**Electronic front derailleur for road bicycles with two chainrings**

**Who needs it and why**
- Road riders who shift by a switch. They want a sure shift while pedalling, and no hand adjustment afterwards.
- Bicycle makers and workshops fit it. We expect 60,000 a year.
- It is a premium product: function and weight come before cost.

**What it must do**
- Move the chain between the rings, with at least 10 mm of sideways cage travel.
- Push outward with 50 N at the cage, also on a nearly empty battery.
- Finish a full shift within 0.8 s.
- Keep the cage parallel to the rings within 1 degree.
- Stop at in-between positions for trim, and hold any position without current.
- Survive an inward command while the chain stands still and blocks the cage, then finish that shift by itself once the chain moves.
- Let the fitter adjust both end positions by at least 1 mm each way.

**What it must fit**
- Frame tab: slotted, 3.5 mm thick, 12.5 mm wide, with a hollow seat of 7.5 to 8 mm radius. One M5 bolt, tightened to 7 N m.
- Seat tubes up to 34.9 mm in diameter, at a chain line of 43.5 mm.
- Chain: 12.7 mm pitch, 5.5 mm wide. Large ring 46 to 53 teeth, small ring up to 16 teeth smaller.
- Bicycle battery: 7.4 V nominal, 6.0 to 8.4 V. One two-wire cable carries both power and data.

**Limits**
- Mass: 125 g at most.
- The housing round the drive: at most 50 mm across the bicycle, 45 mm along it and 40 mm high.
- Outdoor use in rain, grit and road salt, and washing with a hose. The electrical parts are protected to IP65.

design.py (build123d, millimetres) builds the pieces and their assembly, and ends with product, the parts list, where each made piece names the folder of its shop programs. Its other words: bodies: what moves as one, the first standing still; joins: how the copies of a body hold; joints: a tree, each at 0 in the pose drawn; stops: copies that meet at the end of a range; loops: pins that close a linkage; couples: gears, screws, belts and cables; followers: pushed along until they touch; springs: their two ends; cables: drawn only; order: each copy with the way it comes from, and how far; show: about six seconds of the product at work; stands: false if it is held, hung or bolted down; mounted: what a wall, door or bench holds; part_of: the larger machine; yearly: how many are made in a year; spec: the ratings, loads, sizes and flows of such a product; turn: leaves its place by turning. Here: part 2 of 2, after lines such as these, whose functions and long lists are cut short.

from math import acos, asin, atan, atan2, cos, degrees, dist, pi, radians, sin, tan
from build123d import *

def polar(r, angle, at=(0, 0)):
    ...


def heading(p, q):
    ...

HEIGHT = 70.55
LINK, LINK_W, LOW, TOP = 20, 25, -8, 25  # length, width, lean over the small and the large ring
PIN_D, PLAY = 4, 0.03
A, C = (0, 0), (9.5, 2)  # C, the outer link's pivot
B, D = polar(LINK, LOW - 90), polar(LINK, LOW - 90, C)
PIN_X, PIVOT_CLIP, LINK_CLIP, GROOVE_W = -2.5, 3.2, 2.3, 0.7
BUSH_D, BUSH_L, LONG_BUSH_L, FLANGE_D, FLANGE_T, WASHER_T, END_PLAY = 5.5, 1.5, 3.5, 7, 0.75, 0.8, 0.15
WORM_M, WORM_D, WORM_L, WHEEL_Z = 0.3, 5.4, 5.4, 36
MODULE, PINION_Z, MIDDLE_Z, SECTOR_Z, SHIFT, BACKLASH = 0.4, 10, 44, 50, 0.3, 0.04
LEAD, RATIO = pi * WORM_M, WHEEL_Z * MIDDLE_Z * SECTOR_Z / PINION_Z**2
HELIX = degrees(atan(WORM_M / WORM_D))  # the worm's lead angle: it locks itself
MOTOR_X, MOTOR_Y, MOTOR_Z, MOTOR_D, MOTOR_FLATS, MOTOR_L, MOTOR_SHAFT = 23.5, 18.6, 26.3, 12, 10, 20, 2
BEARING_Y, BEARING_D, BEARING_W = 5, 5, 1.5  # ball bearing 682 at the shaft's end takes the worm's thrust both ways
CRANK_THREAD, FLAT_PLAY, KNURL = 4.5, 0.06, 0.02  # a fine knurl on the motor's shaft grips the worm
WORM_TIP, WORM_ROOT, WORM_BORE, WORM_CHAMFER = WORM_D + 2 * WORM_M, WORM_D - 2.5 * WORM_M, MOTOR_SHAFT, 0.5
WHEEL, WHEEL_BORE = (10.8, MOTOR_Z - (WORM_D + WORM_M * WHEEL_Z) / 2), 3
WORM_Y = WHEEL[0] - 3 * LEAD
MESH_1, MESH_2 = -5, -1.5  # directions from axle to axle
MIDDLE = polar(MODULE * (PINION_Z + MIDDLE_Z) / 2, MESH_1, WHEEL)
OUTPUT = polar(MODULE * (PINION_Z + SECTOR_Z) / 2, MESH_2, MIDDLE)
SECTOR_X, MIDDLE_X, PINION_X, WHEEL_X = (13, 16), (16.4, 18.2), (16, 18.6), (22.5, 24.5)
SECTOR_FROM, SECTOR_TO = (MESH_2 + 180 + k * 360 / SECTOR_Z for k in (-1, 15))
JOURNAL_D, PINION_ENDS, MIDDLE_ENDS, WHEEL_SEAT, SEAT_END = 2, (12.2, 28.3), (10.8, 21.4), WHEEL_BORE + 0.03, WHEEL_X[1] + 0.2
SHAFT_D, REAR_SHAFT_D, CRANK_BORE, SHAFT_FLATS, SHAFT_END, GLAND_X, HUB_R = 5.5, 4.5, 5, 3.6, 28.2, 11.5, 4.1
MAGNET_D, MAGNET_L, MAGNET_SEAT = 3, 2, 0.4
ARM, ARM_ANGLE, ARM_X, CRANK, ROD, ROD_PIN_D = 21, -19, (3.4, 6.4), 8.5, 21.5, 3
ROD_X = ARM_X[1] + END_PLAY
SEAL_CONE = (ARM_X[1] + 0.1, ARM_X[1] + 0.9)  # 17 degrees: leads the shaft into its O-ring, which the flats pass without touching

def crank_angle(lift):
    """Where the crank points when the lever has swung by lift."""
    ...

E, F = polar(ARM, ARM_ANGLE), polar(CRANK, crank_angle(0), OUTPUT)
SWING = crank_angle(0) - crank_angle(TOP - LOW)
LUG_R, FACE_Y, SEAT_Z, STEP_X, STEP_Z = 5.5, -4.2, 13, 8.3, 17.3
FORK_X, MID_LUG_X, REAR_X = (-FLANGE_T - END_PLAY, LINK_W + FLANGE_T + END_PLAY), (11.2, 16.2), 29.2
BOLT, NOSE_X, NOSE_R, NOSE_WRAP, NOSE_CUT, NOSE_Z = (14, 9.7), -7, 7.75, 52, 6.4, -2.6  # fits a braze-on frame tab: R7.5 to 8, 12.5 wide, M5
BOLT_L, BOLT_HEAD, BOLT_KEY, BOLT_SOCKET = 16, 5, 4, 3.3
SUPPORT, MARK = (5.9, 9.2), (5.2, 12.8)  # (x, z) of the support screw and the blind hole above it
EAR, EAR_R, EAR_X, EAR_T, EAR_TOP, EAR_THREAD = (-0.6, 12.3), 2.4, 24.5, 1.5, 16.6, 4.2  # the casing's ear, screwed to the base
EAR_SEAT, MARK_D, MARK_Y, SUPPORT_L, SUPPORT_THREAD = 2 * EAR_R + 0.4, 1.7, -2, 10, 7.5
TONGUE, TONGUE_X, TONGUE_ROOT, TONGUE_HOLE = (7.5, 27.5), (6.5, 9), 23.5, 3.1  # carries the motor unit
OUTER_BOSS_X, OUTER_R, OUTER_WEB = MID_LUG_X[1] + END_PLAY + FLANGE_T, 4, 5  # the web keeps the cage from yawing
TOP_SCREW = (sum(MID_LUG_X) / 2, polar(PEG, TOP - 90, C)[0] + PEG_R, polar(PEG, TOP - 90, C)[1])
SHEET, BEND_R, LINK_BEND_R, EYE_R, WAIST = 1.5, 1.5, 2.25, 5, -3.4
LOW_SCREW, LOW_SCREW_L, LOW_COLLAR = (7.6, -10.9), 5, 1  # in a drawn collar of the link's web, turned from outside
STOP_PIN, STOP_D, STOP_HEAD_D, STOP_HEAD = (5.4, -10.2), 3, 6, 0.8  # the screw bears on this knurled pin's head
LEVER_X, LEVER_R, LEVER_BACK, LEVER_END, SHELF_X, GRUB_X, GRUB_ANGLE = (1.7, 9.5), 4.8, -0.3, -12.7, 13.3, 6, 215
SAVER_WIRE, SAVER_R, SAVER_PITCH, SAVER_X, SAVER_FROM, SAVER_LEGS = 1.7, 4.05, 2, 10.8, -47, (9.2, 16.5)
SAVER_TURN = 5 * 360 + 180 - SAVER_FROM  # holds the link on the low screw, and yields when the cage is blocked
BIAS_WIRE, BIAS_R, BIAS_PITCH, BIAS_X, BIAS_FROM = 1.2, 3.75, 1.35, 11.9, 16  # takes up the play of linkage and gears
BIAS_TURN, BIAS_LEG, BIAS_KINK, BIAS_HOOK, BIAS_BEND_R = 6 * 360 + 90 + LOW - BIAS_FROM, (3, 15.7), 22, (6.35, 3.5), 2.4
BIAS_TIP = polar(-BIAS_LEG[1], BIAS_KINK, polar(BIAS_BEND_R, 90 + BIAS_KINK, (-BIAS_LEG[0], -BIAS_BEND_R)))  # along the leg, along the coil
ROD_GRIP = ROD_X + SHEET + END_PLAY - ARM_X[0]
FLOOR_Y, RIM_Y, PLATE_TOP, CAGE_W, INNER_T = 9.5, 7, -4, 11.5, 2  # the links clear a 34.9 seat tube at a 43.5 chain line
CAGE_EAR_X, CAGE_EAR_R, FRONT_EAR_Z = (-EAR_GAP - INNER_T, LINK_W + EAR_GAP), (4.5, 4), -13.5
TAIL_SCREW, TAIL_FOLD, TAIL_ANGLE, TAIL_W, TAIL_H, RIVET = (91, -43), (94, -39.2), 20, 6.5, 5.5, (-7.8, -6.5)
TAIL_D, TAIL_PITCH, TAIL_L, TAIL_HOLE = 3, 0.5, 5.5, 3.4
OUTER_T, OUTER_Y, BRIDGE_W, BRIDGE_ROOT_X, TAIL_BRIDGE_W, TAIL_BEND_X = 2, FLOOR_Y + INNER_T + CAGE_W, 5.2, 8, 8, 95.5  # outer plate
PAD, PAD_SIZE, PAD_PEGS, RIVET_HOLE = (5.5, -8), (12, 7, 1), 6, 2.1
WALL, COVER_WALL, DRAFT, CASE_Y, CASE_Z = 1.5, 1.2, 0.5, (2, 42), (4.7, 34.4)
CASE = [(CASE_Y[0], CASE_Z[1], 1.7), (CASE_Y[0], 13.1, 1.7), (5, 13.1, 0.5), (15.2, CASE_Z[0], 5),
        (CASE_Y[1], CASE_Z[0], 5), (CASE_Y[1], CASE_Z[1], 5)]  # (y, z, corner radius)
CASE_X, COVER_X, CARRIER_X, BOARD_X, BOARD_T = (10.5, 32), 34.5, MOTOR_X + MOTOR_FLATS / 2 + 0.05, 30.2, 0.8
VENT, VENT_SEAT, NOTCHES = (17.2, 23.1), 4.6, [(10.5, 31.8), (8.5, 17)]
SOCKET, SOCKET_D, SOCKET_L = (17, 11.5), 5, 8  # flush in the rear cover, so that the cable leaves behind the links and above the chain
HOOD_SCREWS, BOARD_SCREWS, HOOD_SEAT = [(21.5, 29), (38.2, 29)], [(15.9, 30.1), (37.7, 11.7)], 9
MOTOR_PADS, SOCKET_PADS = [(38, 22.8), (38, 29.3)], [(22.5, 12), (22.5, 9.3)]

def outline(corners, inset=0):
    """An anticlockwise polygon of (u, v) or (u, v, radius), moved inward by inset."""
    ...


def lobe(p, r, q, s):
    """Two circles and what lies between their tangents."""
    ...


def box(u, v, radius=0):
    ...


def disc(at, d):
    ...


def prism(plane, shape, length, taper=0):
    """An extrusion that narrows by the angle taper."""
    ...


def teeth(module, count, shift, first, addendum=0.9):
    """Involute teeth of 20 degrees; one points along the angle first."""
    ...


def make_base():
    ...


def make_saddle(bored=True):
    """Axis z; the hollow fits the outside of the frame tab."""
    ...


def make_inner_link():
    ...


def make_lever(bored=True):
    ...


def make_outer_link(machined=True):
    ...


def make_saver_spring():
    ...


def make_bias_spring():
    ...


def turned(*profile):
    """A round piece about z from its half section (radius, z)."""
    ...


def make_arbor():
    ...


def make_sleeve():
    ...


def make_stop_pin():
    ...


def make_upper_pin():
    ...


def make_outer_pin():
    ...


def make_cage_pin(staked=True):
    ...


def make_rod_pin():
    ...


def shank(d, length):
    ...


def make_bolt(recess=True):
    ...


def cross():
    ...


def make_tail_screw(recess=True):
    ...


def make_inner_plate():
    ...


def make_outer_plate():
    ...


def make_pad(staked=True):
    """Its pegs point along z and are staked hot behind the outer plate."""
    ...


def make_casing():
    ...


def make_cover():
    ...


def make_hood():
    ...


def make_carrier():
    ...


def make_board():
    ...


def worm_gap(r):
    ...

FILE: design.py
def make_worm():
    outside, root, gap = WORM_TIP / 2, WORM_ROOT / 2, lambda r: worm_gap(r) / 2
    with BuildPart() as groove:
        with BuildSketch(Plane.XZ):
            Polygon((root, -gap(root)), (outside + 0.1, -gap(outside + 0.1)), (outside + 0.1, gap(outside + 0.1)), (root, gap(root)), align=None)
        sweep(path=Edge.make_helix(LEAD, LEAD, WORM_D / 2), is_frenet=True)
    with BuildPart() as worm:
        bore, c = WORM_BORE / 2, WORM_CHAMFER
        add(turned((bore, 0), (outside - c, 0), (outside, c), (outside, WORM_L - c), (outside - c, WORM_L), (bore, WORM_L)))
        for k in range(-1, 7):
            add(Pos(Z=k * LEAD) * groove.part, mode=Mode.SUBTRACT)
    return worm.part

def make_worm_wheel():
    """Right-handed like the worm; a tooth points along x in the middle plane."""
    width = WHEEL_X[1] - WHEEL_X[0]
    twist = degrees(2 * width * tan(radians(HELIX)) / (WORM_M * WHEEL_Z))
    with BuildPart() as wheel:
        add(Solid.extrude_linear_with_rotation(teeth(WORM_M, WHEEL_Z, 0, -twist / 2, addendum=1).face(), (0, 0, 0), (0, 0, width), twist))
        add(prism(Plane.XY, disc(A, WHEEL_BORE), width), mode=Mode.SUBTRACT)
    return wheel.part


def journal(d, start, end, stock):
    """Moulded with draft and stock, then ground."""
    return prism(Plane.XY.offset(start), disc(A, d + 2 * stock), end - start, DRAFT if stock else 0)


def make_pinion(stock=0):
    with BuildPart() as pinion:
        add(prism(Plane.XY.offset(PINION_X[0]), teeth(MODULE, PINION_Z, SHIFT, MESH_1), PINION_X[1] - PINION_X[0]))
        add(prism(Plane.XY.offset(PINION_X[1]), disc(A, WHEEL_BORE + 0.8), WHEEL_X[0] - PINION_X[1], DRAFT))
        add(journal(WHEEL_SEAT, WHEEL_X[0], SEAT_END, stock))  # the wheel is pressed on
        for start, end in zip((PINION_X[0], SEAT_END), PINION_ENDS):
            add(journal(JOURNAL_D - PLAY, start, end, stock))
    return pinion.part


def window(inner, outer, start, end, spoke):
    """A lightening hole between two radii and two directions, a spoke's width short of each."""
    with BuildSketch() as shape:
        add(disc(A, 2 * outer) - disc(A, 2 * inner))
        add(outline([A, polar(30, start), polar(30, end)], spoke), mode=Mode.INTERSECT)
        fillet(vertices().filter_by(lambda v: min(abs(sin(radians(heading(A, tuple(v)) - a))) * abs(Vector(v)) for a in (start, end)) < spoke + 0.01), 0.7)
    return shape.sketch


def make_middle_gear(stock=0):
    with BuildPart() as gear:
        add(prism(Plane.XY.offset(SECTOR_X[0]), teeth(MODULE, PINION_Z, SHIFT, MESH_2), MIDDLE_X[0] - SECTOR_X[0]))
        with BuildSketch(Plane.XY.offset(MIDDLE_X[0])):
            add(teeth(MODULE, MIDDLE_Z, -SHIFT, MESH_1 + 180 + 180 / MIDDLE_Z))
            add([Rot(Z=90 * k) * window(3, 7, 45, 135, 0.6) for k in range(4)], mode=Mode.SUBTRACT)
        extrude(amount=MIDDLE_X[1] - MIDDLE_X[0])
        for start, end in zip((SECTOR_X[0], MIDDLE_X[1]), MIDDLE_ENDS):
            add(journal(JOURNAL_D - PLAY, start, end, stock))
    return gear.part


def flats(play=0):
    """What the two flats take from the output shaft, or leave in the crank."""
    half = (SHAFT_FLATS + play) / 2
    return Rot(Z=crank_angle(0)) * (box((-3, 3), (half, 3)) + box((-3, 3), (-3, -half)))


def front_journal():
    """(radius, z) from the crank's seat over the seal's cone to the sector."""
    seat, r = (CRANK_BORE - PLAY) / 2, (SHAFT_D - PLAY) / 2
    return [(seat, ARM_X[0] + END_PLAY), (seat, SEAL_CONE[0]), (r, SEAL_CONE[1]), (r, SECTOR_X[0])]


def make_output_gear(stock=0):
    start, flare = ARM_X[0] + END_PLAY, tan(radians(DRAFT)) if stock else 0
    with BuildPart() as gear:
        with BuildSketch(Plane.XY.offset(SECTOR_X[0])):
            add(teeth(MODULE, SECTOR_Z, -SHIFT, MESH_2 + 180 + 180 / SECTOR_Z))
            Polygon(A, polar(30, SECTOR_FROM), polar(30, SECTOR_TO), align=None, mode=Mode.INTERSECT)
            add(window(HUB_R + 0.2, 8, SECTOR_FROM, SECTOR_TO, 1.6), mode=Mode.SUBTRACT)
            Circle(HUB_R)
        extrude(amount=SECTOR_X[1] - SECTOR_X[0])
        add(turned((0, start), *[(r + stock - (SECTOR_X[0] - z) * flare, z) for r, z in front_journal()], (0, SECTOR_X[0])))
        add(journal(REAR_SHAFT_D - PLAY, SECTOR_X[1], SHAFT_END, stock))
        add(prism(Plane.XY.offset(SHAFT_END), disc(A, MAGNET_D + 0.15), -MAGNET_SEAT), mode=Mode.SUBTRACT)  # centres the magnet, well inside the bearing's bore
        add(prism(Plane.XY, flats(stock), ARM_X[1]), mode=Mode.SUBTRACT)
        if not stock:
            add(prism(Plane.XY.offset(start), disc(A, 2), CRANK_THREAD), mode=Mode.SUBTRACT)
    return gear.part


def make_crank(stock=0):
    tip = polar(CRANK, crank_angle(0))
    with BuildPart() as crank:
        with BuildSketch():
            add(lobe(A, 4.2, tip, 3.1))
            add([disc(A, CRANK_BORE + 0.1) - flats(FLAT_PLAY - 2 * stock), disc(tip, ROD_PIN_D - 2 * stock)], mode=Mode.SUBTRACT)
        extrude(amount=ARM_X[1] - ARM_X[0])
    return crank.part


def rod_outline():
    r, end = 3.4, ROD / 2
    half = [(end - 6, 2, 5), (end - 1.5, r, 3), (end + r, r, r - 0.05), (end + r, -r, r - 0.05), (end - 1.5, -r, 3), (end - 6, -2, 5)][::-1]
    return half + [(-u, -v, radius) for u, v, radius in half]


def make_rod():  # waisted to pass the casing's boss
    with BuildPart() as rod:
        with BuildSketch():
            add(outline(rod_outline()))
            with Locations((-ROD / 2, 0), (ROD / 2, 0)):
                Circle(ROD_PIN_D / 2, mode=Mode.SUBTRACT)
        extrude(amount=SHEET)
    return rod.part


# ---------------------------------------------------------------- bought parts

def make_ring(bore, outside, length):
    return turned((bore / 2, 0), (outside / 2, 0), (outside / 2, length), (bore / 2, length))


def make_bush(length=BUSH_L):
    """ISO 3547 wall, as it is when pressed into a 5.5 H7 seat"""
    bore, seat = PIN_D / 2, BUSH_D / 2
    return turned((bore, -length), (seat - 0.15, -length), (seat, 0.3 - length), (seat, 0), (FLANGE_D / 2, 0), (FLANGE_D / 2, FLANGE_T), (bore, FLANGE_T, 0.5))


def make_dowel(d, length):
    return turned((0, 0), (0.4 * d, 0), (d / 2, d / 10), (d / 2, length - d / 10), (0.4 * d, length), (0, length))


def make_screw(d, length, head_d, head_h):
    return turned(*shank(d, length), (head_d / 2, 0), (head_d / 2, head_h, head_h / 2), (0, head_h))


def make_set_screw(d, length):
    with BuildPart() as screw:
        add(turned(*shank(d, length), (0, 0)))
        with BuildSketch():
            RegularPolygon(d / 4, 6, major_radius=False)
        extrude(amount=-0.4 * d, mode=Mode.SUBTRACT)
    return screw.part


def make_clip(d, outside):
    return make_ring(d, outside, 0.6) - prism(Plane.XY, outline([(0, -0.42 * d), (outside, -outside / 2), (outside, outside / 2), (0, 0.42 * d)]), 1)


def make_rivet(grip):
    return turned((0, -grip - 1.2), (1.75, -grip - 1.2, 1.1), (1.75, -grip), (1, -grip), (1, 0), (1.75, 0), (1.75, 1.2, 1.1), (0, 1.2))


def make_motor():
    with BuildPart() as motor:
        add(prism(Plane.XY, disc(A, MOTOR_D) & box((-7, 7), (-MOTOR_FLATS / 2, MOTOR_FLATS / 2)), -MOTOR_L))
        add(prism(Plane.XY, disc(A, 4), 1))
        add(prism(Plane.XY.offset(-MOTOR_L), [box((x - 0.15, x + 0.15), (-0.7, 0.7)) for x in (-3.5, 3.5)], -1.2))
        add(prism(Plane.XY.offset(-4), disc(A, MOTOR_SHAFT + PLAY), 6), mode=Mode.SUBTRACT)
    return motor.part


def make_motor_shaft():
    knurl = prism(Plane.XY.offset(MOTOR_Y - WORM_Y), disc(A, MOTOR_SHAFT + KNURL), -WORM_L)
    return Pos(Z=-4) * make_dowel(MOTOR_SHAFT, MOTOR_Y + 4 - BEARING_Y + 0.2) + knurl


def make_socket():
    r, wall = SOCKET_D / 2, COVER_WALL
    return turned((1.8, 0), (r, 0), (r, wall), (3.5, wall), (3.5, wall + 1), (r, wall + 1), (r, SOCKET_L), (0, SOCKET_L), (0, 6), (1.8, 6))


def make_vent():
    return turned((0, -2), (1.25, -2), (1.25, 0), (1.7, 0), (1.7, 0.5, 0.2), (0, 0.5)) - prism(Plane.XY.offset(0.1), scale(cross(), 0.45), 1)


def at(x, point=A, angle=0, way=1):
    """A place on a pivot's line: the piece's z points rearward, or forward with way = -1."""
    return Pos(x, point[0], point[1] + HEIGHT) * Rot(X=angle) * Plane.YZ.location * Rot(X=90 - 90 * way)


def across(x, y, z, way=1):
    """The piece's z points outward, or inward with way = -1."""
    return Location((x, y, z), (-90 * way, 0, 0))


def spot(x, point):
    return [x, point[0], point[1] + HEIGHT]


if __name__ == "__main__":
    fixed, link, cage = Pos(Z=HEIGHT), Pos(Z=HEIGHT) * Rot(X=LOW), Pos(*spot(0, B))
    motor = Plane((MOTOR_X, MOTOR_Y, HEIGHT + MOTOR_Z), (0, 0, 1), (0, -1, 0)).location

    bush, washer, cage_pin, rod_pin, rod_clip = make_bush(), make_ring(4.3, 9, WASHER_T), make_cage_pin(), make_rod_pin(), make_clip(LINK_CLIP, 6)
    long_bush, case_screw = make_bush(LONG_BUSH_L), make_screw(2.2, 8, 4.2, 1.8)
    seats = [(FORK_X[0], A, 1), (FORK_X[1], A, -1), (0, B, -1), (LINK_W, B, 1), (0, D, -1), (LINK_W, D, 1)]
    assembly = Compound(children=[
        fixed * make_base(),  # Base-1
        at(NOSE_X - 8.5, BOLT) * make_saddle(),  # Saddle washer-1
        at(NOSE_X - 8.5, BOLT, way=-1) * make_bolt(),  # Mounting bolt-1
        fixed * across(SUPPORT[0], FACE_Y - 0.3 + SUPPORT_L, SUPPORT[1]) * make_set_screw(4, SUPPORT_L),  # Support screw-1
        fixed * across(TOP_SCREW[0], TOP_SCREW[1] + 8, TOP_SCREW[2]) * make_set_screw(3, 8),  # Top screw-1
        link * make_inner_link(),  # Inner link-1
        link * across(LOW_SCREW[0], LEVER_BACK + STOP_HEAD + LOW_SCREW_L, LOW_SCREW[1]) * make_set_screw(3, LOW_SCREW_L),  # Low screw-1
        link * make_lever(),  # Saver lever-1
        link * across(STOP_PIN[0], LEVER_BACK, STOP_PIN[1]) * make_stop_pin(),  # Stop pin-1
        link * Pos(GRUB_X, *polar((PIN_D - PLAY) / 2 + 3, GRUB_ANGLE)) * Rot(X=GRUB_ANGLE - 90) * make_set_screw(3, 3),  # Grub screw-1
        at(PIN_X) * make_upper_pin(),  # Upper pin-1
        at(REAR_X + PLAY, angle=-30) * make_clip(PIVOT_CLIP, 7),  # Pivot clip-1
        at(LEVER_X[1] + END_PLAY) * make_arbor(),  # Arbor-1
        at(SAVER_X, angle=SAVER_FROM + LOW) * make_saver_spring(),  # Saver spring-1
        Pos(*spot(0, C)) * Rot(X=LOW) * make_outer_link(),  # Outer link-1
        at(MID_LUG_X[0], C) * make_outer_pin(),  # Outer pin-1
        *[at(x, p, way=way) * bush for x, p, way in seats],  # Bush
        *[at(x, C, way=way) * long_bush for x, way in ((OUTER_BOSS_X, -1), (LINK_W, 1))],  # Long bush
        *[at(x, p) * washer for p in (B, D) for x in (-FLANGE_T - WASHER_T, LINK_W + FLANGE_T)],  # Thrust washer
        at(SHEET + END_PLAY, B) * make_sleeve(),  # Sleeve-1
        at(BIAS_X, B, BIAS_FROM) * make_bias_spring(),  # Bias spring-1
        *[at(CAGE_EAR_X[1] + INNER_T, p) * cage_pin for p in (B, D)],  # Cage pin
        cage * make_inner_plate(),  # Inner cage plate-1
        cage * make_outer_plate(),  # Outer cage plate-1
        cage * across(PAD[0], OUTER_Y, PAD[1]) * make_pad(),  # Rub pad-1
        cage * across(RIVET[0], FLOOR_Y - OUTER_T, RIVET[1], -1) * make_rivet(INNER_T + OUTER_T),  # Nose rivet-1
        cage * across(TAIL_SCREW[0], FLOOR_Y, TAIL_SCREW[1], -1) * Rot(Z=-50) * make_tail_screw(),  # Tail screw-1
        fixed * make_casing(),  # Casing-1
        fixed * make_cover(),  # Rear cover-1
        fixed * make_hood(),  # Linkage cover-1
        fixed * make_carrier(),  # Gear carrier-1
        at(BOARD_X) * make_board(),  # Board-1
        motor * make_motor(),  # Motor-1
        motor * make_motor_shaft(),  # Motor shaft-1
        Plane((MOTOR_X, WORM_Y, HEIGHT + MOTOR_Z), (0, 0, -1), (0, 1, 0)).location * make_worm(),  # Worm-1
        fixed * across(MOTOR_X, BEARING_Y, MOTOR_Z) * make_ring(MOTOR_SHAFT, 3, BEARING_W),  # Bearing inner ring-1
        fixed * across(MOTOR_X, BEARING_Y, MOTOR_Z) * make_ring(3 + PLAY, BEARING_D, BEARING_W),  # Bearing outer ring-1
        at(WHEEL_X[0], WHEEL, 90) * make_worm_wheel(),  # Worm wheel-1
        at(0, WHEEL) * make_pinion(),  # Pinion-1
        at(0, MIDDLE) * make_middle_gear(),  # Middle gear-1
        at(0, OUTPUT) * make_output_gear(),  # Output gear-1
        at(GLAND_X + 0.5, OUTPUT) * Torus(SHAFT_D / 2 + 0.5, 0.5),  # Shaft seal-1
        at(SHAFT_END - MAGNET_SEAT, OUTPUT) * make_dowel(MAGNET_D, MAGNET_L),  # Magnet-1
        at(COVER_X, SOCKET, way=-1) * make_socket(),  # Socket-1
        fixed * across(VENT[0], CASE[0][0] + 0.5, VENT[1], -1) * make_vent(),  # Vent-1
        at(ARM_X[0], OUTPUT) * make_crank(),  # Crank-1
        at(ARM_X[0], OUTPUT, way=-1) * make_ring(2.2, 5, 0.3),  # Crank washer-1
        at(ARM_X[0] - 0.3, OUTPUT, way=-1) * make_screw(2, 4, 4, 1.6),  # Crank screw-1
        at(EAR_X + EAR_T, EAR) * make_screw(2, 5, 4, 1.6),  # Ear screw-1
        at(ROD_X, E, heading(E, F)) * Pos(ROD / 2, 0) * make_rod(),  # Drive link-1
        *[at(ARM_X[0], p) * rod_pin for p in (E, F)],  # Link pin
        *[at(ARM_X[0] + ROD_GRIP + PLAY, p) * rod_clip for p in (E, F)],  # Link clip
        at(TONGUE_X[0], TONGUE, way=-1) * make_screw(2.9, 9.5, 5.5, 2.4),  # Casing screw-1
        *[at(HOOD_SEAT, p, way=-1) * case_screw for p in HOOD_SCREWS],  # Cover screw
        *[at(BOARD_X + BOARD_T, p) * case_screw for p in BOARD_SCREWS],  # Cover screw
    ])

X, STEEL, BLACK, CAGE = [1, 0, 0], "stainless steel", "#1b1b22 plastic", "#5d5552 metal"
made = lambda folder, material, finish, **more: {"folder": folder, "material": material, "finish": finish, **more}
put = lambda copies, way, travel=30: {"put": copies.split(", "), "from": way, "travel": travel}
hinge = lambda name, on, moves, x, point, axis=X, **more: {"name": name, "type": "hinge", "on": on, "moves": moves, "at": spot(x, point), "axis": axis, **more}
on_link = lambda x, n, s: spot(x, polar(n, LOW, polar(s, LOW - 90)))
FRONT, REAR, IN, OUT, UP, DOWN = [-1, 0, 0], X, [0, -1, 0], [0, 1, 0], [0, 0, 1], [0, 0, -1]
LINED = {"finish": "#3a3a3c metal", "material": "stainless steel 316"}  # the backing's material; the lining bears 140 MPa
BALL_BEARING = {"bought": "ball bearing 682, 2 x 5 x 1.5", "finish": STEEL, "material": "bearing steel 100Cr6"}
ACROSS, ALONG = [0, *polar(1, LOW)], [0, *polar(1, LOW + 90)]

product = {
    "name": "Electronic front derailleur for a road bicycle",
    "yearly": 60000,
    "pieces": {
        "Base": made("base", "aluminium 6061-T6", "#15171c anodised"),
        "Saddle washer": made("saddle_washer", "aluminium 6061-T6", "aluminium"),
        "Mounting bolt": made("mounting_bolt", "stainless steel 304", STEEL, threads=[{"male": True, "d": 5, "pitch": 0.8, "from": [0, 0, -1], "to": [0, 0, -BOLT_L]}]),
        "Inner link": made("inner_link", "stainless steel 420", STEEL),
        "Saver lever": made("saver_lever", "aluminium 6061-T6", "#22222c anodised"),
        "Outer link": made("outer_link", "aluminium 6061-T6", "#15171c anodised"),
        "Upper pin": made("upper_pin", "stainless steel 304", STEEL),
        "Cage pin": made("cage_pin", "stainless steel 304", STEEL, set=True),
        "Link pin": made("link_pin", "stainless steel 420", STEEL),
        "Outer pin": made("outer_pin", "stainless steel 304", STEEL),
        "Stop pin": made("stop_pin", "stainless steel 304", STEEL),
        "Arbor": made("arbor", "acetal (POM)", "black plastic"),
        "Sleeve": made("sleeve", "acetal (POM)", "black plastic"),
        "Saver spring": made("saver_spring", "stainless spring steel 301", STEEL),
        "Bias spring": made("bias_spring", "stainless spring steel 301", STEEL),
        "Inner cage plate": made("inner_cage_plate", "aluminium 6061-T6", "#5d5552 anodised"),
        "Outer cage plate": made("outer_cage_plate", "aluminium 5052-H32", CAGE),
        "Rub pad": made("rub_pad", "acetal (POM)", "light grey plastic", set=True),
        "Tail screw": made("tail_screw", "stainless steel 304", STEEL, threads=[{"male": True, "d": TAIL_D, "pitch": TAIL_PITCH, "from": [0, 0, -1], "to": [0, 0, -TAIL_L]}]),
        "Casing": made("casing", "PBT-GF30", BLACK),
        "Rear cover": made("rear_cover", "PBT-GF30", BLACK),
        "Linkage cover": made("linkage_cover", "PBT-GF30", BLACK),
        "Gear carrier": made("gear_carrier", "PBT-GF30", BLACK),
        "Board": made("board", "FR4", "green"),
        "Worm": made("worm", "stainless steel 303", STEEL),
        "Worm wheel": made("worm_wheel", "phosphor bronze", "bronze"),
        "Pinion": made("pinion", "stainless steel 420", STEEL),
        "Middle gear": made("middle_gear", "stainless steel 420", STEEL),
        "Output gear": made("output_gear", "stainless steel 420", STEEL),
        "Crank": made("crank", "sintered stainless steel", STEEL),
        "Drive link": made("drive_link", "stainless steel 304", STEEL),
        # The set screws, the tail screw and the crank and ear screws have a locking patch, which is left off
        "Support screw": {"bought": "ISO4026 M4x10", "finish": STEEL, "material": "stainless steel 304"},
        "Top screw": {"bought": "ISO4026 M3x8", "finish": STEEL, "material": "stainless steel 304"},
        "Low screw": {"bought": "ISO4026 M3x5", "finish": STEEL, "material": "stainless steel 304"},
        "Grub screw": {"bought": "ISO4026 M3x3", "finish": "#202024 zinc flake"},
        "Crank screw": {"bought": "ISO7045 M2x4", "finish": STEEL, "material": "stainless steel 304"},
        "Crank washer": {"bought": "ISO7089 M2", "finish": STEEL, "material": "stainless steel 304"},
        "Ear screw": {"bought": "ISO7045 M2x5", "finish": "#202024 zinc flake"},
        "Casing screw": {"bought": "TAPPING 2.9x9.5", "finish": STEEL, "material": "stainless steel 304"},
        "Cover screw": {"bought": "TAPPING 2.2x8", "finish": "#202024 zinc flake"},
        "Bush": {"bought": "flanged PTFE-lined bush 4 x 5.5 x 2.25", **LINED},
        "Long bush": {"bought": "flanged PTFE-lined bush 4 x 5.5 x 4.25", **LINED},
        "Bearing inner ring": BALL_BEARING,
        "Bearing outer ring": BALL_BEARING,
        "Pivot clip": {"bought": "DIN6799 3.2", "finish": STEEL, "material": "stainless spring steel 301"},
        "Link clip": {"bought": "DIN6799 2.3", "finish": STEEL, "material": "stainless spring steel 301"},
        "Nose rivet": {"bought": "RIVET 2x4", "finish": STEEL, "material": "stainless steel 304"},
        "Thrust washer": {"bought": "NYLON M4", "finish": "black plastic"},
        "Shaft seal": {"bought": "ORING 5.5x1", "material": "rubber NBR"},
        "Magnet": {"bought": "MAGNET 3x2"},  # magnetised across its diameter; the sensor reads the field's direction, and its zero is taught
        "Motor": {"bought": "brushed DC motor 7.4 V 3 A, flat can 12 x 10 x 20, stall torque 7 N mm", "finish": "zinc steel", "material": "steel DC01", "grams": 8},
        "Motor shaft": {"bought": "brushed DC motor 7.4 V 3 A, flat can 12 x 10 x 20, stall torque 7 N mm", "finish": STEEL, "material": "stainless steel 420", "grams": 0.3},  # knurled to order
        "Socket": {"bought": "sealed two-pole socket 12 V 3 A, IP67, 5 mm body", "finish": "black plastic", "material": "PBT-GF30", "grams": 0.4},
        "Vent": {"bought": "membrane vent plug 2.5 mm, IP67", "finish": "black plastic", "material": "PBT-GF30", "grams": 0.02},
    },
    "bodies": {  # springs, arbor, sleeve, washers and link pins float on their pivots, and are listed with what they mostly follow
        "frame": ["Base-1"],
        "saddle": ["Saddle washer-1"],
        "rotor": ["Motor shaft-1", "Worm-1", "Bearing inner ring-1"],
        "wheel": ["Pinion-1", "Worm wheel-1"],
        "middle": ["Middle gear-1"],
        "output": ["Output gear-1", "Magnet-1", "Crank-1", "Crank washer-1", "Crank screw-1"],
        "rod": ["Drive link-1", "Link pin-1", "Link pin-2", "Link clip-1", "Link clip-2"],
        "lever": ["Saver lever-1", "Stop pin-1", "Grub screw-1", "Upper pin-1", "Pivot clip-1", "Arbor-1", "Saver spring-1"],
        "inner": ["Inner link-1", "Low screw-1", "Bush-3", "Bush-4"],
        "outer": ["Outer link-1", "Bush-5", "Bush-6", "Long bush-1", "Long bush-2"],
        "cage": ["Inner cage plate-1", "Outer cage plate-1", "Rub pad-1", "Nose rivet-1", "Tail screw-1", "Cage pin-1", "Cage pin-2", "Sleeve-1", "Bias spring-1",
                 *[f"Thrust washer-{k}" for k in range(1, 5)]],
    },
    "joins": [
        *[[f"Bush-{k}", seat, "press"] for k, seat in enumerate(["Base-1"] * 2 + ["Inner link-1"] * 2 + ["Outer link-1"] * 2, 1)],
        ["Long bush-1", "Outer link-1", "press"], ["Long bush-2", "Outer link-1", "press"],
        ["Outer pin-1", "Base-1", "press"], ["Stop pin-1", "Saver lever-1", "press"],
        ["Worm-1", "Motor shaft-1", "press"], ["Bearing inner ring-1", "Motor shaft-1", "press"], ["Worm wheel-1", "Pinion-1", "press"],
        ["Cage pin-1", "Inner cage plate-1", "stake"], ["Cage pin-2", "Inner cage plate-1", "stake"], ["Rub pad-1", "Outer cage plate-1", "stake"],
        ["Magnet-1", "Output gear-1", "glue"], ["Motor-1", "Gear carrier-1", "glue"], ["Socket-1", "Rear cover-1", "glue"], ["Vent-1", "Casing-1", "glue"],
        ["Rear cover-1", "Casing-1", "weld"],  # ultrasonic, on a shear joint
    ],
    "joints": [
        {"name": "motor", "type": "hinge", "on": "frame", "moves": "rotor", "at": [MOTOR_X, MOTOR_Y, HEIGHT + MOTOR_Z], "axis": IN, "range": [0, SWING * RATIO]},
        hinge("worm wheel", "frame", "wheel", WHEEL_X[0], WHEEL, FRONT),
        hinge("middle gear", "frame", "middle", MIDDLE_X[0], MIDDLE),
        hinge("crank", "frame", "output", CASE_X[0], OUTPUT, FRONT, range=[0, SWING]),
        hinge("drive link", "output", "rod", ROD_X, F),
        hinge("shift", "frame", "lever", GRUB_X, A),
        hinge("saver", "lever", "inner", LINK_W / 2, A, range=[0, TOP - LOW]),
        hinge("cage", "inner", "cage", LINK_W / 2, B),
        hinge("outer link", "frame", "outer", LINK_W - 4, C),
        hinge("saddle", "frame", "saddle", NOSE_X - 7, BOLT, slack=True),  # loose on its bolt until that clamps the bicycle's frame tab
    ],
    "loops": [{"between": ["rod", "lever"], "at": spot(ROD_X, E), "axis": X}, {"between": ["outer", "cage"], "at": spot(LINK_W / 2, D), "axis": X}],
    "couples": [
        {"follows": "worm wheel", "drive": "motor", "ratio": 1 / WHEEL_Z, "between": ["Worm wheel-1", "Worm-1"]},
        {"follows": "middle gear", "drive": "worm wheel", "ratio": PINION_Z / MIDDLE_Z, "between": ["Middle gear-1", "Pinion-1"]},
        {"follows": "crank", "drive": "middle gear", "ratio": PINION_Z / SECTOR_Z, "between": ["Output gear-1", "Middle gear-1"]},
    ],
    "followers": [{"joint": "saver", "between": ["Low screw-1", "Stop pin-1"], "toward": -1}],
    "stops": [
        {"joint": "crank", "at": 0, "between": ["Output gear-1", "Casing-1"]},
        {"joint": "crank", "at": SWING, "between": ["Outer link-1", "Top screw-1"]},
        {"joint": "saver", "at": 0, "between": ["Low screw-1", "Stop pin-1"]},
        {"joint": "saver", "at": TOP - LOW, "between": ["Outer link-1", "Top screw-1"]},
    ],
    "springs": [
        {"copy": "Saver spring-1", "from": ["lever", spot(SAVER_X, polar(SAVER_LEGS[0], SAVER_FROM + LOW - 90, polar(SAVER_R, SAVER_FROM + LOW)))],
         "to": ["inner", on_link(SAVER_X + SAVER_PITCH * SAVER_TURN / 360, -SAVER_R, SAVER_LEGS[1])]},
        {"copy": "Bias spring-1", "from": ["cage", spot(BIAS_X + BIAS_TIP[1], polar(BIAS_TIP[0], BIAS_FROM + 90, polar(BIAS_R, BIAS_FROM, B)))],
         "to": ["inner", on_link(BIAS_X + BIAS_PITCH * BIAS_TURN / 360, -BIAS_HOOK[0] - BIAS_BEND_R, LINK - BIAS_R - BIAS_BEND_R - BIAS_HOOK[1])]},
    ],
    "cables": [
        *[{"d": 0.8, "finish": colour, "through": [["frame", [MOTOR_X + 0.7, MOTOR_Y + MOTOR_L + 0.9, HEIGHT + MOTOR_Z + dz], X], ["frame", spot(BOARD_X, pad), X]]}
          for colour, dz, pad in zip(("black rubber", "red rubber"), (-3.5, 3.5), MOTOR_PADS)],
        *[{"d": 0.8, "finish": colour, "through": [["frame", spot(COVER_X - SOCKET_L, (SOCKET[0], SOCKET[1] + dz)), FRONT], ["frame", spot(BOARD_X, pad), X]]}
          for colour, dz, pad in zip(("red rubber", "black rubber"), (1, -1), SOCKET_PADS)],
    ],

    "order": [  # both springs are wound up as they go in, the gears are greased, and the leads are soldered before the weld
        put("Base-1", UP), put("Bush-1", REAR, 3), put("Bush-2", FRONT, 3),
        {"group": "lever", "steps": [put("Saver lever-1", UP), put("Stop pin-1", ACROSS, 8)]},
        {"group": "saver", "steps": [put("Saver spring-1", UP), put("Arbor-1", REAR)]},
        {"group": "inner link", "steps": [put("Inner link-1", UP), put("Bush-3", FRONT, 3), put("Bush-4", REAR, 3), put("@lever", ALONG), put("@saver", ALONG),
                                          put("Low screw-1", ACROSS, 8)]},
        put("@inner link", DOWN), put("Upper pin-1", REAR, 40), put("Grub screw-1", [0, *polar(1, GRUB_ANGLE + LOW)], 6), put("Pivot clip-1", [0, *polar(-1, -30)], 8),
        {"group": "outer link", "steps": [put("Outer link-1", UP), put("Bush-5, Long bush-1", FRONT, 5), put("Bush-6, Long bush-2", REAR, 5)]},
        put("@outer link", DOWN), put("Outer pin-1", REAR),
        {"group": "cage", "steps": [put("Outer cage plate-1", UP), put("Rub pad-1", IN, 4),
                                    {"put": ["Inner cage plate-1"], "turn": {"at": spot(80, (0, B[1] + RIVET[1])), "axis": OUT, "angle": -4.5}, "from": IN, "travel": 30},
                                    put("Tail screw-1", IN, 8), put("Nose rivet-1", IN, 8)]},
        {"group": "bias", "steps": [put("Sleeve-1", UP), put("Bias spring-1", REAR)]},
        put("@bias", DOWN), put("Thrust washer-1, Thrust washer-3", FRONT, 5), put("Thrust washer-2, Thrust washer-4", REAR, 5),
        put("@cage", [0, 0.6, -0.8]), put("Cage pin-1, Cage pin-2", REAR, 40),
        {"group": "motor", "steps": [put("Motor-1, Motor shaft-1", UP), put("Worm-1", IN, 12), put("Bearing inner ring-1, Bearing outer ring-1", IN, 5)]},
        {"group": "carrier", "steps": [put("Gear carrier-1", UP), put("@motor", FRONT)]},
        {"group": "wheel", "steps": [put("Pinion-1", UP), put("Worm wheel-1", REAR, 10)]},
        {"group": "cover", "steps": [put("Rear cover-1", UP), put("Socket-1", FRONT, 10)]},
        {"group": "motor unit", "steps": [
            put("Casing-1", UP), put("Vent-1", IN, 5), put("Shaft seal-1", REAR), put("Output gear-1", REAR), put("Magnet-1", REAR, 10),
            put("Middle gear-1", REAR), put("@wheel", REAR), put("@carrier", REAR), put("Board-1", REAR, 10),
            put("Cover screw-3, Cover screw-4", REAR, 10), put("@cover", REAR, 10), put("Crank-1", FRONT, 10), put("Crank washer-1", FRONT, 10), put("Crank screw-1", FRONT, 10)]},
        put("@motor unit", UP), put("Casing screw-1", FRONT, 15), put("Ear screw-1", REAR, 15),
        {"put": ["Drive link-1"], "path": [[0, 2, -6], [0, 25, -10]]}, put("Link pin-1, Link pin-2", FRONT, 8), put("Link clip-1, Link clip-2", IN, 5),
        put("Linkage cover-1", FRONT, 20), put("Cover screw-1, Cover screw-2", FRONT, 20),
        put("Support screw-1", IN, 10), put("Top screw-1", OUT, 10), put("Saddle washer-1", FRONT, 10), put("Mounting bolt-1", FRONT, 20),
    ],
    "show": [{"move": {"motor": share * SWING * RATIO}, "seconds": seconds} for share, seconds in ((1, 1.8), (0.8, 0.7), (0, 1.5), (1, 1), (0, 1))],
    "stands": False, "mounted": ["Base-1"], "part_of": "road bicycle",
    "spec": {"volts": 7.4, "ip": 65, "use": "bicycle, outdoor", "grams": 125, "mates": [["Base-1", "M5"]],
             "work": [{"drive": "motor", "by": "motor", "out": "shift", "travel": TOP - LOW, "newtons": 50 * LINK, "rated": 3}],  # the motor's torque at the driver's limit of 1.3 A
             # the chain resists a shift up where it crosses the large ring, and blocks a shift down against the wound saver spring
             "loads": [{"on": "Inner cage plate-1", "newtons": 50, "way": IN, "at": [45, B[0] + FLOOR_Y + INNER_T, HEIGHT + B[1] - 25]},
                       {"on": "Outer cage plate-1", "newtons": 50, "way": OUT, "at": [20, B[0] + OUTER_Y, HEIGHT + B[1] - 11]}]},
}
